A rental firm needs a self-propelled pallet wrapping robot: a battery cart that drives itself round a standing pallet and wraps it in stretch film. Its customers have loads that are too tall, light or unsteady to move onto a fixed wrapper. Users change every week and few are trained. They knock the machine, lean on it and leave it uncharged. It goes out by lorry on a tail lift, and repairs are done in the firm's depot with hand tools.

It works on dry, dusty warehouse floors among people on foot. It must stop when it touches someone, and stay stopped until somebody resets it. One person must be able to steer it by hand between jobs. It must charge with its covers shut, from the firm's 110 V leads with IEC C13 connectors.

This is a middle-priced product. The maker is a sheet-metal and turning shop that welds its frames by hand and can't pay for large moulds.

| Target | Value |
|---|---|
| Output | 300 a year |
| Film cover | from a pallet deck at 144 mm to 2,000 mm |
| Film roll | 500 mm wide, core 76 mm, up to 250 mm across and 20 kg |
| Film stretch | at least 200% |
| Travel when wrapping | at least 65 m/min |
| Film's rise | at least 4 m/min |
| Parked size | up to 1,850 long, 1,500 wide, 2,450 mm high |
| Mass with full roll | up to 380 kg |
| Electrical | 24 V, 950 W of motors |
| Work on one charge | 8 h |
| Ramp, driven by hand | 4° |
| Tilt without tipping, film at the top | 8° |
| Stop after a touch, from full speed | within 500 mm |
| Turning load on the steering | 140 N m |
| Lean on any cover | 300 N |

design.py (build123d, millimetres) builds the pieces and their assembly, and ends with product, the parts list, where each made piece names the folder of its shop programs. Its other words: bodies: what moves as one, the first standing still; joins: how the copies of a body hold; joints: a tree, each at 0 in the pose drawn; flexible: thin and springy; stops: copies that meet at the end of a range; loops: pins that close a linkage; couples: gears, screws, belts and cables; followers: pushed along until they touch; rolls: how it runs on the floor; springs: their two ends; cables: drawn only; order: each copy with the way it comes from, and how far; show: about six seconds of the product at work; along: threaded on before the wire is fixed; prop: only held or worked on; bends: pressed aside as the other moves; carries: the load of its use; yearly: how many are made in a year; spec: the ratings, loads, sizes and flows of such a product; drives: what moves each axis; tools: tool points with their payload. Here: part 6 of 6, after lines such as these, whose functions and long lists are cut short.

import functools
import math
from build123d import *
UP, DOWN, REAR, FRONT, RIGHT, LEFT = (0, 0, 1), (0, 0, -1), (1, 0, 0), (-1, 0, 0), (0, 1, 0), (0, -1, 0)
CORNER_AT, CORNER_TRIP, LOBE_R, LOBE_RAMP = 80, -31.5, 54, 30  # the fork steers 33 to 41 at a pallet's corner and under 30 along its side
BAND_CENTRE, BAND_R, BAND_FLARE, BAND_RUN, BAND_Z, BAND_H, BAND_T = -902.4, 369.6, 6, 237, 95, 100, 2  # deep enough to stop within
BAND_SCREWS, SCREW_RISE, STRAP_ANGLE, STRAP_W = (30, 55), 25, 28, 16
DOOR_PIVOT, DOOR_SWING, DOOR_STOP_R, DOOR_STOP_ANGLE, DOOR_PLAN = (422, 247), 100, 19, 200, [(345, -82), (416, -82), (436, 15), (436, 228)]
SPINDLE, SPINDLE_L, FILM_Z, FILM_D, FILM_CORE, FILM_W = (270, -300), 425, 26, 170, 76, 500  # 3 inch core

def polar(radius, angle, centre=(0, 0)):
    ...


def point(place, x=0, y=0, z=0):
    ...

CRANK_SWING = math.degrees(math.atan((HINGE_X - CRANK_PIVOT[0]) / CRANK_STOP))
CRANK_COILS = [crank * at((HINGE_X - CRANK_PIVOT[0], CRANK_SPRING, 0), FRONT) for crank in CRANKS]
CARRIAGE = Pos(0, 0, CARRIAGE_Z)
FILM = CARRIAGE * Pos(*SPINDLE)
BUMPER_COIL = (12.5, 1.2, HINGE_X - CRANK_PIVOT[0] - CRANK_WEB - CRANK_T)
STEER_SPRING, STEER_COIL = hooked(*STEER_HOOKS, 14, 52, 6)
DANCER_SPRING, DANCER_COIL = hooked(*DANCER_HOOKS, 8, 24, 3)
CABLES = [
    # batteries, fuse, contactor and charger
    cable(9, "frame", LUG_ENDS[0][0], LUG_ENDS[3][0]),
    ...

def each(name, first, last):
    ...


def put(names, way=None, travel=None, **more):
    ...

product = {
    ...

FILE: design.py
    "followers": [
        {"joint": "corner switch", "between": ["Switch plunger-1", "Steering lever-1"], "toward": 1},
        {"joint": "left bumper switch", "between": ["Guard pin-1", "Bumper crank-2"], "toward": 1},
        {"joint": "right bumper switch", "between": ["Guard pin-2", "Bumper crank-1"], "toward": 1},
        {"joint": "foot switch", "between": ["Guard pin-3", "Foot plate-1"], "toward": 1},
        {"joint": "lower limit", "between": ["Switch lever-1", "Lower striker-1"], "toward": -1},
        {"joint": "upper limit", "between": ["Switch lever-2", "Upper striker-1"], "toward": 1},
    ],
    "springs": [
        {"copy": "Steering spring-1", "from": ["fork", point(STEER_SPRING)], "to": ["frame", point(STEER_SPRING, z=STEER_COIL[2])]},
        {"copy": "Dancer spring-1", "from": ["dancer", point(DANCER_SPRING)], "to": ["carriage", point(DANCER_SPRING, z=DANCER_COIL[2])]},
        *[{"copy": f"Bumper spring-{k + 1}", "from": ["frame", point(seat)], "to": [body, point(seat, z=BUMPER_COIL[2])]}
          for k, (seat, body) in enumerate(zip(CRANK_COILS, ("right crank", "left crank")))],
    ],
    "rolls": {
        "along": FRONT,
        "wheels": [
            ["left wheel", "Drive tyre-1"], ["right wheel", "Drive tyre-2"],
        ],
    },
    "drives": [
        # The travel drive is set to 1.1 m/s forward, from which the robot stops within the bumper's loop
        # It is set to 0.3 m/s in reverse, from which a full stop lifts the front wheels by under 10
        # One motor and one brake serve both wheels through the differential; each is listed with half the torque
        {"joint": "left wheel", "by": ["Transaxle-1", "Half shaft-1"], "rated": 17, "peak": 34, "speed": 504, "brake": True, "with": "right wheel"},
        {"joint": "right wheel", "by": ["Transaxle-1", "Half shaft-2"], "rated": 17, "peak": 34, "speed": 504, "brake": True, "with": "left wheel"},
        # No brake: the worm locks itself
        {"joint": "lift", "by": ["Lift gearmotor-1", "Lift shaft-1"], "rated": 980, "peak": 1500, "speed": 83},
        {"joint": "feed", "by": ["Feed gearmotor-1", "Feed shaft-1"], "rated": 4, "peak": 8, "speed": 2400},
    ],
    "tools": [{"on": "Lower cone-1", "at": point(FILM, z=FILM_Z + FILM_W / 2), "payload_kg": 20}],
    "carries": [{"on": ["Lower cone-1"], "newtons": 200}],
    # Supply: two 12 V 100 Ah batteries in series, with a 100 A fuse on the plus post and a boot on every pole; the charger (24 V 10 A)
    #   and the control rail hang behind the 80 A fuse.
    # Mains, 110 V 5 A: from the inlet behind the shell's rear window by the charger's sheathed cord (3 x 1 mm2) to the charger alone, so it charges
    #   with the dome latched. The charger's earth is led to a bolt of its own on a bare spot of the deck, to which the inlet's bracket is welded.
    # Power rail, 24 V, 40 A rated, 80 A peak: fuse, contactor, terminal block (16 mm2).
    #   Travel drive (40 A fuse, 2 x 6 mm2, 60 A for 5 s): transaxle motor, 17 A, by the left deck grommet.
    #   Motor drive 1 (25 A fuse): lift motor, 15 A, by the mast's duct. Motor drive 2 (15 A fuse): feed motor, 8 A, by the energy chain.
    # Control rail, 24 V 3 A, fused on the relay board and switched by the power button: PLC, safety relay, display, gauge, sensors,
    #   contactor coil (0.35 A), brake (0.5 A), beacon. Fuse terminals guard the leads to the board (5 A) and to the charger (15 A).
    #   Stop circuit, two channels of NC contacts joined on the board: panel stop, tiller stop, foot plate, both bumper switches. The safety relay
    #   compares them and stays open until it is reset, which it can be only while the contactor's mirror contact is closed. One of its contacts
    #   feeds contactor coil and brake, the other the enable of all three drives.
    #   Nothing bridges a stop contact, and only the panel's RESET, pressed and let go, resets the relay. If the bumper stays pressed,
    #   the robot is pushed clear with the brake's hand release pulled.
    #   The lift limits go by the energy chain and the board to the lift drive's limit inputs, the door sensor to the feed drive's; the PLC sees them too.
    #   PLC inputs: corner switch (held for longer than a corner takes, it ends the run) and tiller sensor (wrapping starts only with the tiller stowed
    #   and the corner switch free, driving by hand only with the tiller out); tiller and panel buttons and knobs, dancer angle
    #   and the carriage's button and knob, by way of the board. The charger's interlock contact has two cores of its own, 24 V and an input:
    #   while it is open, on mains or by a broken lead, the PLC keeps the brake on and the travel drive at zero.
    #   PLC outputs: the three drives' set points; contactor, brake and beacon on the board.
    "cables": CABLES,
    "order": [
        # chassis weldment
        put(["Deck-1"]), put(["Fork pocket-1"], DOWN, 60),
        put(["Pocket plate-1"], LEFT, 30), put(["Pocket plate-2"], RIGHT, 30),
        {
            "group": "bulkhead",
            "steps": [put(["Bulkhead-1"]), put(["Clinch nut M6-1", "Clinch nut M6-2"], RIGHT, 15), put(["Clinch nut M6-5", "Clinch nut M6-6"], LEFT, 15)],
        },
        put(["@bulkhead"], DOWN, 260), put(["Left cheek-1", "Right cheek-1"], DOWN, 260),
        {"group": "box wall 1", "steps": [put(["Box wall-1"]), put(["Clinch nut M6-3", "Clinch nut M6-4"], RIGHT, 15)]},
        put(["@box wall 1"], DOWN, 260),
        {"group": "box wall 2", "steps": [put(["Box wall-2"]), put(["Clinch nut M6-7", "Clinch nut M6-8"], LEFT, 15)]},
        put(["@box wall 2"], DOWN, 260),
        {"group": "right box", "steps": [put(["Right bumper box-1"]), put(each("Clinch nut M6", 9, 11), REAR, 15)]},
        {"group": "left box", "steps": [put(["Left bumper box-1"]), put(each("Clinch nut M6", 12, 14), REAR, 15)]},
        put(["@right box"], DOWN, 260), put(["@left box"], DOWN, 260), put(["Axle seat-1", "Axle seat-2"], DOWN, 200),
        put([*each("Shell tab", 1, 8), "Dome rail-1", "Dome rail-2", "Battery tray-1", "Inlet bracket-1", "Spring post-1", "Steering stop-1", "Steering stop-2"], UP, 260),
        put(each("Deck grommet", 1, 3), UP, 20), put(["Bulkhead grommet-1", "Bulkhead grommet-2"], FRONT, 15),
        # drive
        put(["Transaxle-1", "Half shaft-1", "Half shaft-2"], DOWN, 340), put(["Saddle-1", "Saddle-2"], DOWN, 100),
        put(each("Cap screw M10x70", 1, 4), DOWN, 80), put(["Key 6x36-1", "Key 6x36-2"], REAR, 150),
        put(["Wheel centre-1", "Drive tyre-1"], LEFT, 80), put(["Wheel centre-2", "Drive tyre-2"], RIGHT, 80), put(["End washer M8-1"], LEFT, 20),
        put(["End washer M8-2"], RIGHT, 20), put(["Button screw M8x20-1"], LEFT, 30), put(["Button screw M8x20-2"], RIGHT, 30),
        # steering
        {
            "group": "housing",
            "steps": [
                put(["Steering housing-1"]), put(["Inner ring 6205-1", "Outer ring 6205-1"], DOWN, 30), put(["Kingpin sleeve-1"], UP, 80),
                put(["Inner ring 6205-2", "Outer ring 6205-2"], UP, 30),
            ],
        },
        put(["@housing"], UP, 100), put(each("Cap screw M8x20", 1, 4), UP, 40),
        {
            "group": "fork",
            "steps": [
                put(["Fork top-1"]), put(["Kingpin-1"], UP, 30), put(["Fork cheek-1", "Fork cheek-2"], DOWN, 30),
                put(["Stop bar-1", "Stop bar-2", "Front axle-1"], (-0.4226, -0.9063, 0), 300),
            ],
        },
        put(["@fork"], DOWN, 330), put(["Kingpin collar-1"], UP, 60),
        {"group": "lever", "steps": [put(["Steering lever-1"]), put(["Spring pin-1"], UP, 30), put(["Lock nut M10-1"], DOWN, 20)]},
        put(["@lever"], UP, 60), put(["Washer M20-1"], UP, 40), put(["Thin nut M20-1"], UP, 40),
        {
            "group": "left front wheel",
            "steps": [
                put(["Front wheel centre-1", "Front tyre-1"]), put(["Inner ring 6204-1", "Outer ring 6204-1"], (0.4226, 0.9063, 0), 30),
                put(["Wheel spacer-1"], (-0.4226, -0.9063, 0), 40), put(["Inner ring 6204-2", "Outer ring 6204-2"], (-0.4226, -0.9063, 0), 30),
            ],
        },
        put(["@left front wheel"], (-0.4226, -0.9063, 0), 60),
        {
            "group": "right front wheel",
            "steps": [
                put(["Front wheel centre-2", "Front tyre-2"]), put(["Inner ring 6204-3", "Outer ring 6204-3"], (-0.4226, -0.9063, 0), 30),
                put(["Wheel spacer-2"], (0.4226, 0.9063, 0), 40), put(["Inner ring 6204-4", "Outer ring 6204-4"], (0.4226, 0.9063, 0), 30),
            ],
        },
        put(["@right front wheel"], (0.4226, 0.9063, 0), 60), put(["End washer M8-3"], (-0.4226, -0.9063, 0), 20),
        put(["End washer M8-4"], (0.4226, 0.9063, 0), 20), put(["Button screw M8x20-3"], (-0.4226, -0.9063, 0), 30),
        put(["Button screw M8x20-4"], (0.4226, 0.9063, 0), 30),
        {
            "group": "corner switch",
            "steps": [
                put(["Corner bracket-1"]), put(["Limit switch-1", "Switch plunger-1"], (*polar(1, 90 + CORNER_AT), 0), 40),
                put(["Cap screw M4x30-1", "Cap screw M4x30-2"], (*polar(1, 90 + CORNER_AT), 0), 40),
            ],
        },
        put(["@corner switch"], UP, 120), put(["Button screw M6x12-1", "Button screw M6x12-2"], UP, 20), put(["Steering spring-1"], UP, 80),
        # feeler and bumper
        {
            "group": "feeler wheel",
            "steps": [
                put(["Feeler centre-1", "Feeler tyre-1"]), put(["Inner ring 6202-1", "Outer ring 6202-1"], DOWN, 30), put(["Feeler spacer-1"], UP, 60),
                put(["Inner ring 6202-2", "Outer ring 6202-2"], UP, 30), put(["Feeler spindle-1"], UP, 80), put(["End washer M6-1"], DOWN, 15),
                put(["Button screw M6x12-3"], DOWN, 20),
            ],
        },
        {
            "group": "feeler",
            "steps": [
                put(["Feeler arm-1"]), put(["Arm flange-1"], UP, 20), put(["Feeler clamp-1"], UP, 50), put(["Tube plug-1"], (0.4226, 0.9063, 0), 20),
                put(["@feeler wheel"], DOWN, 200), put(["Nut M8-1"], (-0.4226, -0.9063, 0), 20), put(["Bolt M8x16-1"], (-0.4226, -0.9063, 0), 25),
            ],
        },
        put(["@feeler"], DOWN, 350), put(each("Cap screw M8x16", 1, 3), DOWN, 25),
        *[
            {
                "group": f"bumper hinge {k}",
                "steps": [
                    put([f"Hinge plate-{k}"]), put([f"Knuckle-{k}"], FRONT, 20), put([f"Guard switch-{3 - k}", f"Guard pin-{3 - k}"], REAR, 35),
                    put([f"Switch nut-{3 - k}"], FRONT, 25), put([f"Bumper crank-{k}"], FRONT, 40), put([f"Shoulder screw 8x90-{k}"], UP, 110),
                    put([f"Lock nut M6-{12 + k}"], DOWN, 15), put([f"Bumper spring-{k}"], way, 50), put([f"Shoulder screw 8x40-{k}"], FRONT, 60),
                ],
            }
            for k, way in ((1, RIGHT), (2, LEFT))
        ],
        *[{"group": f"bumper leaf {k}", "steps": [put([f"Bumper bracket-{k}"]), put([f"Knuckle-{k + 2}"], way, 20)]} for k, way in ((1, LEFT), (2, RIGHT))],
        {
            "group": "bumper",
            "steps": [
                put(["Bumper strip-1"]), put(["Bumper rubber-1"], UP, 120), put(["@bumper leaf 1"], LEFT, 30), put(["@bumper leaf 2"], RIGHT, 30),
                put(["Bumper strap-1", "Bumper strap-2"], REAR, 30),
                *[
                    step
                    for first, last, out in ((1, 4, 90 - BAND_FLARE), (5, 8, BAND_FLARE - 90), (9, 10, 180 - STRAP_ANGLE), (11, 12, 180 + STRAP_ANGLE))
                    for step in (put(each("Button screw M6x16", first, last), (*polar(1, out), 0), 20), put(each("Lock nut M6", first, last), (*polar(-1, out), 0), 15))
                ],
                put(["@bumper hinge 1"], REAR, 50), put(["@bumper hinge 2"], REAR, 50), put(["Shoulder screw 8x90-3", "Shoulder screw 8x90-4"], UP, 110),
                put(["Lock nut M6-15", "Lock nut M6-16"], DOWN, 15), put(["Steering buffer-1"], FRONT, 20),
            ],
        },
        put(["@bumper"], path=[[-55, 0, 0], [0, 0, -220]]), put(each("Button screw M6x16", 13, 18), FRONT, 65),
        # mast, built lying down
        {
            "group": "guide roller 1",
            "steps": [
                put(["Slide roller-1"]), put(["Inner ring 6201-1", "Outer ring 6201-1"], RIGHT, 20), put(["Roller stud-1"], RIGHT, 30),
                put(["Circlip 12-1"], LEFT, 12), put(["Washer M10-1"], RIGHT, 25),
            ],
        },
        {
            "group": "guide roller 2",
            "steps": [
                put(["Slide roller-2"]), put(["Inner ring 6201-2", "Outer ring 6201-2"], RIGHT, 20), put(["Roller stud-2"], RIGHT, 30),
                put(["Circlip 12-2"], LEFT, 12), put(["Washer M10-2"], RIGHT, 25),
            ],
        },
        {
            "group": "guide roller 3",
            "steps": [
                put(["Slide roller-3"]), put(["Inner ring 6201-3", "Outer ring 6201-3"], LEFT, 20), put(["Roller stud-3"], LEFT, 30),
                put(["Circlip 12-3"], RIGHT, 12), put(["Washer M10-3"], LEFT, 25),
            ],
        },
        {
            "group": "guide roller 4",
            "steps": [
                put(["Slide roller-4"]), put(["Inner ring 6201-4", "Outer ring 6201-4"], LEFT, 20), put(["Roller stud-4"], LEFT, 30),
                put(["Circlip 12-4"], RIGHT, 12), put(["Washer M10-4"], LEFT, 25),
            ],
        },
        {
            "group": "slide",
            "steps": [
                put(["Slide web-1"]), put(["Slide cheek-1"], LEFT, 20), put(["Slide cheek-2"], RIGHT, 20), put(["Chain bar-1"], FRONT, 30),
                put(["Link lug-2"], LEFT, 20), put(["Cable guard-1"], RIGHT, 15), put(["Cable guard-2"], RIGHT, 15), put(["End link-2"], REAR, 25),
                put(["Button screw M4x8-11", "Button screw M4x8-12"], REAR, 15), put(["Chain keeper-1"], FRONT, 20),
                put(["@guide roller 1"], LEFT, 30), put(["@guide roller 2"], LEFT, 30),
                put(["@guide roller 3"], RIGHT, 30), put(["@guide roller 4"], RIGHT, 30), put(["Lock nut M10-9", "Lock nut M10-10"], RIGHT, 25),
                put(["Lock nut M10-11", "Lock nut M10-12"], LEFT, 25), put(["Cheek grommet-1"], LEFT, 15),
                put(["Lever switch-1", "Switch lever-1"], LEFT, 40), put(["Lever switch-2", "Switch lever-2"], LEFT, 40),
                put(each("Cap screw M4x30", 3, 6), LEFT, 40),
            ],
        },
        {
            "group": "return sprocket",
            "steps": [
                put(["Return sprocket-1"]), put(["Inner ring 6202-3", "Outer ring 6202-3"], FRONT, 20), put(["Return stud-1"], FRONT, 30),
                put(["Circlip 15-1"], REAR, 12),
            ],
        },
        {"group": "cap", "steps": [put(["Mast cap-1"]), put(["Buffer-3", "Buffer-4"], DOWN, 20)]},
        {
            "group": "strip",
            "steps": [
                put(["Rear strip-1"]), put(["Link lug-1", "Strip duct-1"], FRONT, 30), put(["End link-1"], FRONT, 30),
                put(["Button screw M4x8-9", "Button screw M4x8-10"], FRONT, 15),
            ],
        },
        {
            "group": "mast",
            "steps": [
                put(["Mast-1"]), put([*each("Clinch nut M6", 15, 18), "Clinch nut M4-1", "Clinch nut M4-2"], REAR, 150),
                put(["Guide-1", "Guide-2"], UP, 1950), put(["Mast foot-1"], DOWN, 30), put(["Strip lug-1"], UP, 30),
                put(["Buffer-1", "Buffer-2"], UP, 20), put(["Mast grommet-1"], LEFT, 15), put(["Mast duct-1"], UP, 1750),
                put(["Small grommet-1", "Small grommet-2"], FRONT, 15), put(["@slide"], UP, 320),
                put(["Lift gearmotor-1", "Lift shaft-1"], FRONT, 50), put(each("Button screw M6x10", 9, 12), REAR, 20),
                put(["Key 6x22-1"], RIGHT, 10), put(["Drive sprocket-1"], REAR, 35), put(["Sprocket washer-1"], REAR, 10),
                put(["Button screw M6x12-4"], REAR, 20), put(["@return sprocket"], path=[[45, 0, 0], [0, 0, 60], [150, 0, 0]]),
                put(["Tension block-1"], FRONT, 40), put(["Nut M12-1"], FRONT, 30), put(["Chain-1"], in_place="threaded"),
                put(["Chain clamp-1"], path=[[0, 11.3, 0], [0, 0, -250], [160, 0, 0]]), put(["Cap screw M6x20-1", "Cap screw M6x20-2"], REAR, 170),
                put(["Cap screw M8x80-1"], UP, 95), put(["@strip"], UP, 1950), put(["@cap"], UP, 50),
                put(["Button screw M4x8-1", "Button screw M4x8-2"], LEFT, 20), put(["Button screw M4x8-3", "Button screw M4x8-4"], RIGHT, 20),
                put(each("Button screw M4x8", 5, 8), REAR, 20), put(["Upper striker-1"], LEFT, 50), put(["Washer M3-1", "Washer M3-2"], LEFT, 10),
                put(["Button screw M3x10-1", "Button screw M3x10-2"], LEFT, 15),
            ],
        },
        put(["@mast"], UP, 300), put(each("Cap screw M10x35", 1, 3), UP, 45), put(each("Cap screw M10x35", 4, 6), UP, 45),
        put(each("Lock nut M10", 3, 8), DOWN, 25),
        {
            "group": "rear cover",
            "steps": [
                put(["Rear cover-1"]), put(["Lower striker-1"], REAR, 30), put(["Button screw M5x16-1", "Button screw M5x16-2"], REAR, 20),
                put(["Lock nut M5-1", "Lock nut M5-2"], FRONT, 20),
            ],
        },
        put(["@rear cover"], REAR, 30), put(each("Button screw M5x8", 1, 4), REAR, 20),
        # carriage
        {
            "group": "carriage frame",
            "steps": [
                put(["Carriage base-1"]), put(["Carriage wall-1"], UP, 30), put(["Carriage top-1"], UP, 30), put(["Control plate-1"], UP, 30),
                put(["Button body-1", "Yellow cap-1"], REAR, 35), put(["Button nut-1"], FRONT, 30),
                put(["Potentiometer-1"], FRONT, 25), put(["Thin nut M10-1"], REAR, 25), put(["Knob-1"], REAR, 25),
                put(["Pivot bush-1", "Pivot bush-2"], UP, 15), put(["Pivot bush-3", "Pivot bush-4"], DOWN, 15), put(["Top grommet-1"], UP, 20),
                put(["Guard switch-3", "Guard pin-3"], UP, 40), put(["Switch nut-3"], DOWN, 25),
                put(["Plug block-1"], REAR, 260), put(["Button screw M4x12-1", "Button screw M4x12-2"], FRONT, 15),
                put(["Lock nut M4-1", "Lock nut M4-2"], REAR, 260),
            ],
        },
        put(["@carriage frame"], REAR, 60), put(each("Cap screw M8x20", 5, 8), REAR, 20), put(each("Lock nut M8", 1, 4), FRONT, 20),
        put(["Deck grommet-4"], REAR, 20), put(["Feed gearmotor-1", "Feed shaft-1"], path=[[0, 0, -55], [260, 0, 0]]),
        put(each("Button screw M6x20", 1, 4), UP, 30),
        {"group": "cup 1", "steps": [put(["Bearing cup-1"]), put(["Inner ring 6202-4", "Outer ring 6202-4"], UP, 20)]},
        {"group": "cup 2", "steps": [put(["Bearing cup-2"]), put(["Inner ring 6202-5", "Outer ring 6202-5"], UP, 20)]},
        {"group": "cup 3", "steps": [put(["Bearing cup-3"]), put(["Inner ring 6202-6", "Outer ring 6202-6"], DOWN, 20)]},
        {"group": "cup 4", "steps": [put(["Bearing cup-4"]), put(["Inner ring 6202-7", "Outer ring 6202-7"], DOWN, 20)]}, put(["@cup 1"], DOWN, 20),
        put(["@cup 2"], DOWN, 20), put(each("Button screw M5x12", 1, 6), DOWN, 20),
        {
            "group": "slow roller",
            "steps": [put(["Roller core-1"]), put(["Lower journal-1"], DOWN, 25), put(["Upper journal-1"], UP, 25), put(["Roller sleeve-1"], DOWN, 540)],
        },
        put(["@slow roller"], UP, 600),
        {
            "group": "fast roller",
            "steps": [put(["Roller core-2"]), put(["Lower journal-2"], DOWN, 25), put(["Upper journal-2"], UP, 25), put(["Roller sleeve-2"], DOWN, 540)],
        },
        put(["@fast roller"], UP, 600), put(["@cup 3"], UP, 60), put(["@cup 4"], UP, 60), put(each("Button screw M5x12", 7, 12), UP, 20),
        put(["Gear spacer-1", "Gear spacer-2"], UP, 50), put(["Top spacer-2"], UP, 50), put(["Key 5x12-1"], (-0.7211, 0.6929, 0), 10),
        put(["Key 5x12-2"], (-0.5289, -0.8487, 0), 10), put(["Key 5x25-1"], REAR, 10), put(["Small gear-1"], UP, 50), put(["Slow gear-1"], UP, 50),
        put(["Feed gear-1"], UP, 30), put(["Feed gear-2"], UP, 30), put(["Top spacer-1"], UP, 30), put(["Clip 12-1"], (0.7211, -0.6929, 0), 25),
        put(["Clip 12-2"], (0.5289, 0.8487, 0), 25), put(["Clip 12-3"], FRONT, 25),
        {
            "group": "idler 1",
            "steps": [
                put(["Idler tube-1"]), put(["Inner ring 608-1", "Outer ring 608-1"], DOWN, 20), put(["Idler shaft-1"], UP, 540),
                put(["Inner ring 608-2", "Outer ring 608-2"], UP, 20), put(["Idler spacer-1"], DOWN, 15), put(["Idler spacer-2"], UP, 15),
            ],
        },
        {
            "group": "idler 2",
            "steps": [
                put(["Idler tube-2"]), put(["Inner ring 608-3", "Outer ring 608-3"], DOWN, 20), put(["Idler shaft-2"], UP, 540),
                put(["Inner ring 608-4", "Outer ring 608-4"], UP, 20), put(["Idler spacer-3"], DOWN, 15), put(["Idler spacer-4"], UP, 15),
            ],
        },
        {
            "group": "idler 3",
            "steps": [
                put(["Idler tube-3"]), put(["Inner ring 608-5", "Outer ring 608-5"], DOWN, 20), put(["Idler shaft-3"], UP, 540),
                put(["Inner ring 608-6", "Outer ring 608-6"], UP, 20), put(["Idler spacer-5"], DOWN, 15), put(["Idler spacer-6"], UP, 15),
            ],
        },
        {
            "group": "idler 4",
            "steps": [
                put(["Idler tube-4"]), put(["Inner ring 608-7", "Outer ring 608-7"], DOWN, 20), put(["Idler shaft-4"], UP, 540),
                put(["Inner ring 608-8", "Outer ring 608-8"], UP, 20), put(["Idler spacer-7"], DOWN, 15), put(["Idler spacer-8"], UP, 15),
            ],
        },
        {
            "group": "idler 5",
            "steps": [
                put(["Idler tube-5"]), put(["Inner ring 608-9", "Outer ring 608-9"], DOWN, 20), put(["Idler shaft-5"], UP, 540),
                put(["Inner ring 608-10", "Outer ring 608-10"], UP, 20), put(["Idler spacer-9"], DOWN, 15), put(["Idler spacer-10"], UP, 15),
            ],
        },
        {
            "group": "idler 6",
            "steps": [
                put(["Idler tube-6"]), put(["Inner ring 608-11", "Outer ring 608-11"], DOWN, 20), put(["Idler shaft-6"], UP, 540),
                put(["Inner ring 608-12", "Outer ring 608-12"], UP, 20), put(["Idler spacer-11"], DOWN, 15), put(["Idler spacer-12"], UP, 15),
            ],
        },
        {"group": "entry idler", "steps": [put(["@idler 6"]), put(["Entry spacer-1"], DOWN, 15), put(["Entry spacer-2"], UP, 15)]},
        put(["@entry idler"], LEFT, 120), put(["Countersunk screw M5x30-1"], DOWN, 40), put(["Countersunk screw M5x30-2"], UP, 40),
        {
            "group": "dancer",
            "steps": [
                put(["Pivot post-2"]), put(["Dancer foot-1"], DOWN, 20), put(["Dancer arm-1"], UP, 20),
                {"group": "dancer roller", "steps": [put(["@idler 5"]), put(["Dancer spacer-1"], DOWN, 15), put(["Dancer spacer-2"], UP, 15)]},
                put(["@dancer roller"], REAR, 60), put(["Countersunk screw M5x20-1"], DOWN, 25), put(["Countersunk screw M5x20-2"], UP, 25),
            ],
        },
        put(["@dancer"], (0.6, 0.8, 0), 220), put(["Shoulder screw 10x10-2"], DOWN, 30), put(["Shoulder screw 10x10-4"], UP, 30),
        put(["Dancer pin-1", "Dancer anchor-1"], UP, 40), put(["Lock nut M8-5"], DOWN, 20), put(["Dancer spring-1"], UP, 30),
        put(["Magnet-1"], UP, 15),
        {
            "group": "door",
            "steps": [
                put(["Pivot post-1"]), put(["Door bottom-1"], DOWN, 20), put(["Door top-1"], UP, 20),
                {"group": "skin", "steps": [put(["Door skin-1"]), put(each("Clinch nut M4", 3, 6), (-0.9794, 0.2019, 0), 15)]},
                put(["@skin"], REAR, 120), put(["@idler 1"], FRONT, 150), put(["Countersunk screw M5x16-1"], DOWN, 25),
                put(["Countersunk screw M5x16-2"], UP, 25), put(["@idler 2"], FRONT, 150), put(["Countersunk screw M5x16-3"], DOWN, 25),
                put(["Countersunk screw M5x16-4"], UP, 25), put(["@idler 3"], FRONT, 150), put(["Countersunk screw M5x16-5"], DOWN, 25),
                put(["Countersunk screw M5x16-6"], UP, 25), put(["@idler 4"], FRONT, 150), put(["Countersunk screw M5x16-7"], DOWN, 25),
                put(["Countersunk screw M5x16-8"], UP, 25),
            ],
        },
        put(["@door"], REAR, 150, turn={"at": point(CARRIAGE, *DOOR_PIVOT), "axis": UP, "angle": 90}), put(["Shoulder screw 10x10-1"], DOWN, 30),
        put(["Shoulder screw 10x10-3"], UP, 30), put(["Dowel-1"], DOWN, 30), put(["Latch case-1", "Latch bolt-1"], path=[[0, 0, 12], [60, 0, 0]]),
        put(["Latch case-2", "Latch bolt-2"], path=[[0, 0, -12], [60, 0, 0]]), put(each("Button screw M4x8", 13, 16), (0.9794, -0.2019, 0), 20),
        put(["Angle sensor-1", "Photocell-1", "Door sensor-1"], UP, 50), put(each("Button screw M4x8", 17, 20), UP, 20),
        put(["Thin nut M8-2"], UP, 40),
        put(["Gear cover-1"], UP, 70), put(["Button screw M4x8-21", "Button screw M4x8-22"], FRONT, 20),
        put(["Button screw M4x8-23", "Button screw M4x8-24"], REAR, 20),
        put(["Brake disc-1"], UP, 20), put(["Brake lining-1"], UP, 10), put(["Film spindle-1"], UP, 30), put(["Bolt M10x25-1"], DOWN, 35),
        put(["Lower cone-1"], UP, 430),
        put(["Washer M20-2"], UP, 310), put(["Brake spring-1"], UP, 310), put(["Set collar-1"], UP, 280), put(["Set screw M6x8-1"], LEFT, 15),
        put(["Upper cone-1"], UP, 40), put(["Shoulder screw 8x16-2"], UP, 35),
        put(each("Shoulder screw 8x30", 1, 4), UP, 45), put(["Foot plate-1"], DOWN, 20), put(each("Lock nut M6", 17, 20), DOWN, 15),
        # panel
        {"group": "wrap", "steps": [put(["Panel wrap-1"]), put(each("Clinch nut M4", 7, 10), (0.7071, 0.7071, 0), 15)]},
        {"group": "back", "steps": [put(["Panel back-1"]), put(["Clinch nut M4-11", "Clinch nut M4-12"], DOWN, 15)]},
        {
            "group": "panel box",
            "steps": [
                put(["@wrap"]), put(["@back"], REAR, 160), put(["Beacon base-1"], UP, 25),
                put(["Button screw M4x20-1", "Button screw M4x20-2"], UP, 20), put(["Beacon lens-1"], UP, 25),
            ],
        },
        put(["@panel box"], FRONT, 40), put(each("Button screw M6x10", 13, 16), FRONT, 15),
        put(["Plug block-2"], path=[[-45, 25, 0], [-100, -100, 0]]), put(["Button screw M4x12-3", "Button screw M4x12-4"], FRONT, 15),
        {
            "group": "panel face",
            "steps": [
                put(["Panel face-1"]), put(["Stop plate-1"], (-0.7071, -0.7071, 0), 10),
                put(["Power button-1", "Power cap-1"], (-0.7071, -0.7071, 0), 35), put(["Button body-2", "Green cap-1"], (-0.7071, -0.7071, 0), 35),
                put(["Button body-3", "Yellow cap-2"], (-0.7071, -0.7071, 0), 35), put(["Button body-4", "Blue cap-1"], (-0.7071, -0.7071, 0), 35),
                put(["Stop body-1", "Stop mushroom-1"], (-0.7071, -0.7071, 0), 35), put(each("Button nut", 2, 6), (0.7071, 0.7071, 0), 35),
                put(["Potentiometer-2", "Potentiometer-3"], (0.7071, 0.7071, 0), 25),
                put(["Thin nut M10-2", "Thin nut M10-3"], (-0.7071, -0.7071, 0), 25), put(["Knob-2", "Knob-3"], (-0.7071, -0.7071, 0), 25),
                put(["Gauge-1"], (-0.7071, -0.7071, 0), 40), put(["Button screw M3x10-3", "Button screw M3x10-4"], (-0.7071, -0.7071, 0), 15),
                put(["Lock nut M3-1", "Lock nut M3-2"], (0.7071, 0.7071, 0), 15), put(["Display-1", "Display glass-1"], (-0.7071, -0.7071, 0), 40),
            ],
        },
        put(["@panel face"], (-0.7071, -0.7071, 0), 50), put(each("Button screw M4x8", 25, 28), (-0.7071, -0.7071, 0), 15),
        # electrics
        {
            "group": "control gear",
            "steps": [
                put(["Gear plate-1"]),
                put(["Travel drive-1", "Motor drive-1", "Motor drive-2", "PLC-1", "Contactor-1", "Fuse holder-1", "Terminal block-1", "Safety relay-1"], REAR, 30),
                put(each("Standoff", 1, 6), REAR, 30),
                put(each("Button screw M4x8", 29, 44), REAR, 20), put(["Relay board-1"], REAR, 20), put(each("Button screw M3x6", 1, 6), REAR, 15),
            ],
        },
        put(["@control gear"], UP, 300), put(each("Button screw M6x12", 5, 8), UP, 20), put(["Charger-1"], UP, 260),
        put(["Cap screw M5x10-1", "Cap screw M5x10-2"], UP, 20), put(["Cable lug-5"], RIGHT, 70),
        put(["Earth lock washer-1"], path=[[0, 0, 20], [0, 70, 0]]),
        put(["Bolt M8x12-4"], path=[[0, 0, 20], [0, 70, 0]]), put(["Tie rod-1", "Tie rod-2"], UP, 30), put(["Nut M8-2", "Nut M8-3"], UP, 260),
        put(["Mains gland-1"], FRONT, 15), put(["Mains inlet-1"], REAR, 35), put(["Button screw M3x10-5", "Button screw M3x10-6"], REAR, 15),
        put(["Inlet boot-1"], path=[[-24, 0, 0], [0, 0, 60]]),
        # covers
        put(["Side cover-1"], LEFT, 30), put(["Side cover-2"], RIGHT, 30), put(each("Button screw M6x10", 1, 4), LEFT, 20),
        put(each("Button screw M6x10", 5, 8), RIGHT, 20),
        {
            "group": "shell",
            "steps": [
                put(["Shell-1"]), put(["Hood latch-1", "Hood latch-2"], REAR, 30), put(["Button screw M5x20-1", "Button screw M5x20-2"], REAR, 25),
                put(["Sealing washer-9", "Sealing washer-10"], FRONT, 15), put(["Lock nut M5-3", "Lock nut M5-4"], FRONT, 15),
            ],
        },
        put(["@shell"], path=[[0, 0, 300], [-180, 0, 0], [0, -900, 0]]), put(["Sealing washer-1", "Sealing washer-2"], (0, -0.9983, 0.0576), 10),
        put(["Sealing washer-3", "Sealing washer-4"], (0, 0.9983, 0.0576), 10),
        put(["Sealing washer-5", "Sealing washer-6"], (0.9983, 0, 0.0576), 10), put(["Sealing washer-7"], (-0.9963, -0.0644, 0.0576), 10),
        put(["Sealing washer-8"], (-0.9963, 0.0644, 0.0576), 10), put(["Button screw M5x10-1", "Button screw M5x10-2"], (0, -0.9983, 0.0576), 20),
        put(["Button screw M5x10-3", "Button screw M5x10-4"], (0, 0.9983, 0.0576), 20),
        put(["Button screw M5x10-5", "Button screw M5x10-6"], (0.9983, 0, 0.0576), 20),
        put(["Button screw M5x10-7"], (-0.9963, -0.0644, 0.0576), 20), put(["Button screw M5x10-8"], (-0.9963, 0.0644, 0.0576), 20),
        # the batteries go in through the hatch and are connected last
        put(["Battery-1", "Battery-2"], path=[[0, 0, 20], [68, 0, 0], [0, 0, 300]]), put(["Battery bar-1"], UP, 60),
        put(["Wing nut-1", "Wing nut-2"], UP, 50), put(["Cable lug-1"], path=[[0, 0, 14], [60, 0, 0], [0, 0, 80]]),
        put(["Cable lug-2"], path=[[0, 0, 14], [0, 0, 80]]), put(["Post fuse-1"], UP, 80), put(["Cable lug-3"], path=[[0, 0, 14], [0, 0, 80]]),
        put(["Cable lug-4"], path=[[0, 0, 14], [60, 0, 0], [0, 0, 80]]),

        put(["Bolt M8x12-1", "Bolt M8x12-3"], path=[[0, 0, 14], [60, 0, 0], [0, 0, 80]]), put(["Bolt M8x12-2", "Post bolt-1"], UP, 80),
        put(["Terminal boot-1"], path=[[0, -48, 0], [70, 0, 0], [0, 0, 80]]), put(["Terminal boot-4"], path=[[0, 48, 0], [70, 0, 0], [0, 0, 80]]),
        put(["Terminal boot-2", "Terminal boot-3"], UP, 80),
        {
            "group": "dome",
            "steps": [
                put(["Dome-1"]), put(["Dome pull-1"], (0, -0.9659, 0.2588), 30), put(["Dome pull-2"], (0, 0.9659, 0.2588), 30),
                put(["Latch stud-1", "Latch stud-2"], REAR, 20), put(["Sealing washer-11", "Sealing washer-12"], FRONT, 15),
                put(["Lock nut M5-5", "Lock nut M5-6"], FRONT, 15),
            ],
        },
        put(["@dome"], path=[[0, 0, 90], [-150, 0, 0], [0, -700, 0]]),
        # tiller and film
        {
            "group": "tiller",
            "steps": [
                put(["Tiller tube-1"]), put(["Tiller grommet-1"], (0.8996, -0.4195, 0.1219), 15),
                put(["Hinge bush-1", "Strut boss-1"], (-0.4226, -0.9063, 0), 80), put(["Grip-1"], (-0.4226, -0.9063, 0), 30),
                put(["Grip-2"], (0.4226, 0.9063, 0), 30),
                {
                    "group": "head 1",
                    "steps": [
                        put(["Tiller head-1"]), put(["Tiller button-1", "Small green cap-1"], (0.4226, 0.9063, 0), 30),
                        put(["Tiller button-2", "Small green cap-2"], (0.4226, 0.9063, 0), 30),
                        put(["Small button nut-1", "Small button nut-2"], (-0.4226, -0.9063, 0), 40),
                    ],
                },
                {
                    "group": "head 2",
                    "steps": [
                        put(["Tiller head-2"]), put(["Tiller button-3", "Small green cap-3"], (-0.4226, -0.9063, 0), 30),
                        put(["Tiller button-4", "Small green cap-4"], (-0.4226, -0.9063, 0), 30),
                        put(["Small button nut-3", "Small button nut-4"], (0.4226, 0.9063, 0), 40),
                    ],
                },
                {
                    "group": "tiller stop",
                    "steps": [put(["Tiller stop-1", "Small red cap-1"]), put(["Small button nut-5"], (-0.7849, 0.366, -0.5), 25)],
                },
                put(["@head 1"], (0.4226, 0.9063, 0), 40), put(["@tiller stop"], (-0.4226, -0.9063, 0), 40),
                put(["@head 2"], (-0.4226, -0.9063, 0), 40), put(["Tapping screw 4.2x16-1", "Tapping screw 4.2x16-2"], (0.4226, 0.9063, 0), 20),
                put(["Tapping screw 4.2x16-3", "Tapping screw 4.2x16-4"], (-0.4226, -0.9063, 0), 20),
            ],
        },
        put(["@tiller"], path=[[-109, 51, 0], [0, 0, 300]]), put(["Hinge bolt-1"], (-0.4226, -0.9063, 0), 90),
        put(["Lock nut M10-2"], (0.4226, 0.9063, 0), 30), put(["Tiller sensor-1"], (0.4226, 0.9063, 0), 15),
        put(["Thin nut M8-1"], (0.4226, 0.9063, 0), 35), put(["Strut case-1", "Strut rod-1"], (-0.4226, -0.9063, 0), 25),
        put(["Shoulder screw 8x16-1", "Shoulder screw 8x12-1"], (-0.4226, -0.9063, 0), 35), put(["Film roll-1"], UP, 450),
    ],
    "show": [
        {
            "move": {
                "roll": 500,
                "lift": -800,
                "feed": -1440,
                "film": -145,
                "dancer": 20,
                "steering": 25,
                "feeler": 360,
                "left front wheel": 286,
                "right front wheel": -286,
            },
            "seconds": 2,
            "steady": True,
        },
        {
            "move": {
                "roll": 1000,
                "lift": -1640,
                "feed": -2880,
                "film": -290,
                "dancer": 10,
                "steering": -13,
                "feeler": 720,
                "left front wheel": 573,
                "right front wheel": -573,
            },
            "seconds": 2,
            "steady": True,
        },
        {
            "move": {
                "roll": 1500,
                "lift": 0,
                "feed": -4320,
                "film": -435,
                "dancer": 0,
                "steering": 0,
                "feeler": 1080,
                "left front wheel": 859,
                "right front wheel": -859,
            },
            "seconds": 3,
            "steady": True,
        },
        # A touch on the bumper stops it
        {"move": {"right crank": CRANK_SWING, "left crank": CRANK_SWING}, "seconds": 0.3},
        {"move": {"right crank": 0, "left crank": 0}, "seconds": 0.3},
    ],
    "spec": {"size": [1741, None, None], "grams": 328100, "volts": 24, "watts": 950, "run_hours": 8, "loads": [{"joint": "steering", "newton_metres": 140}]},
}
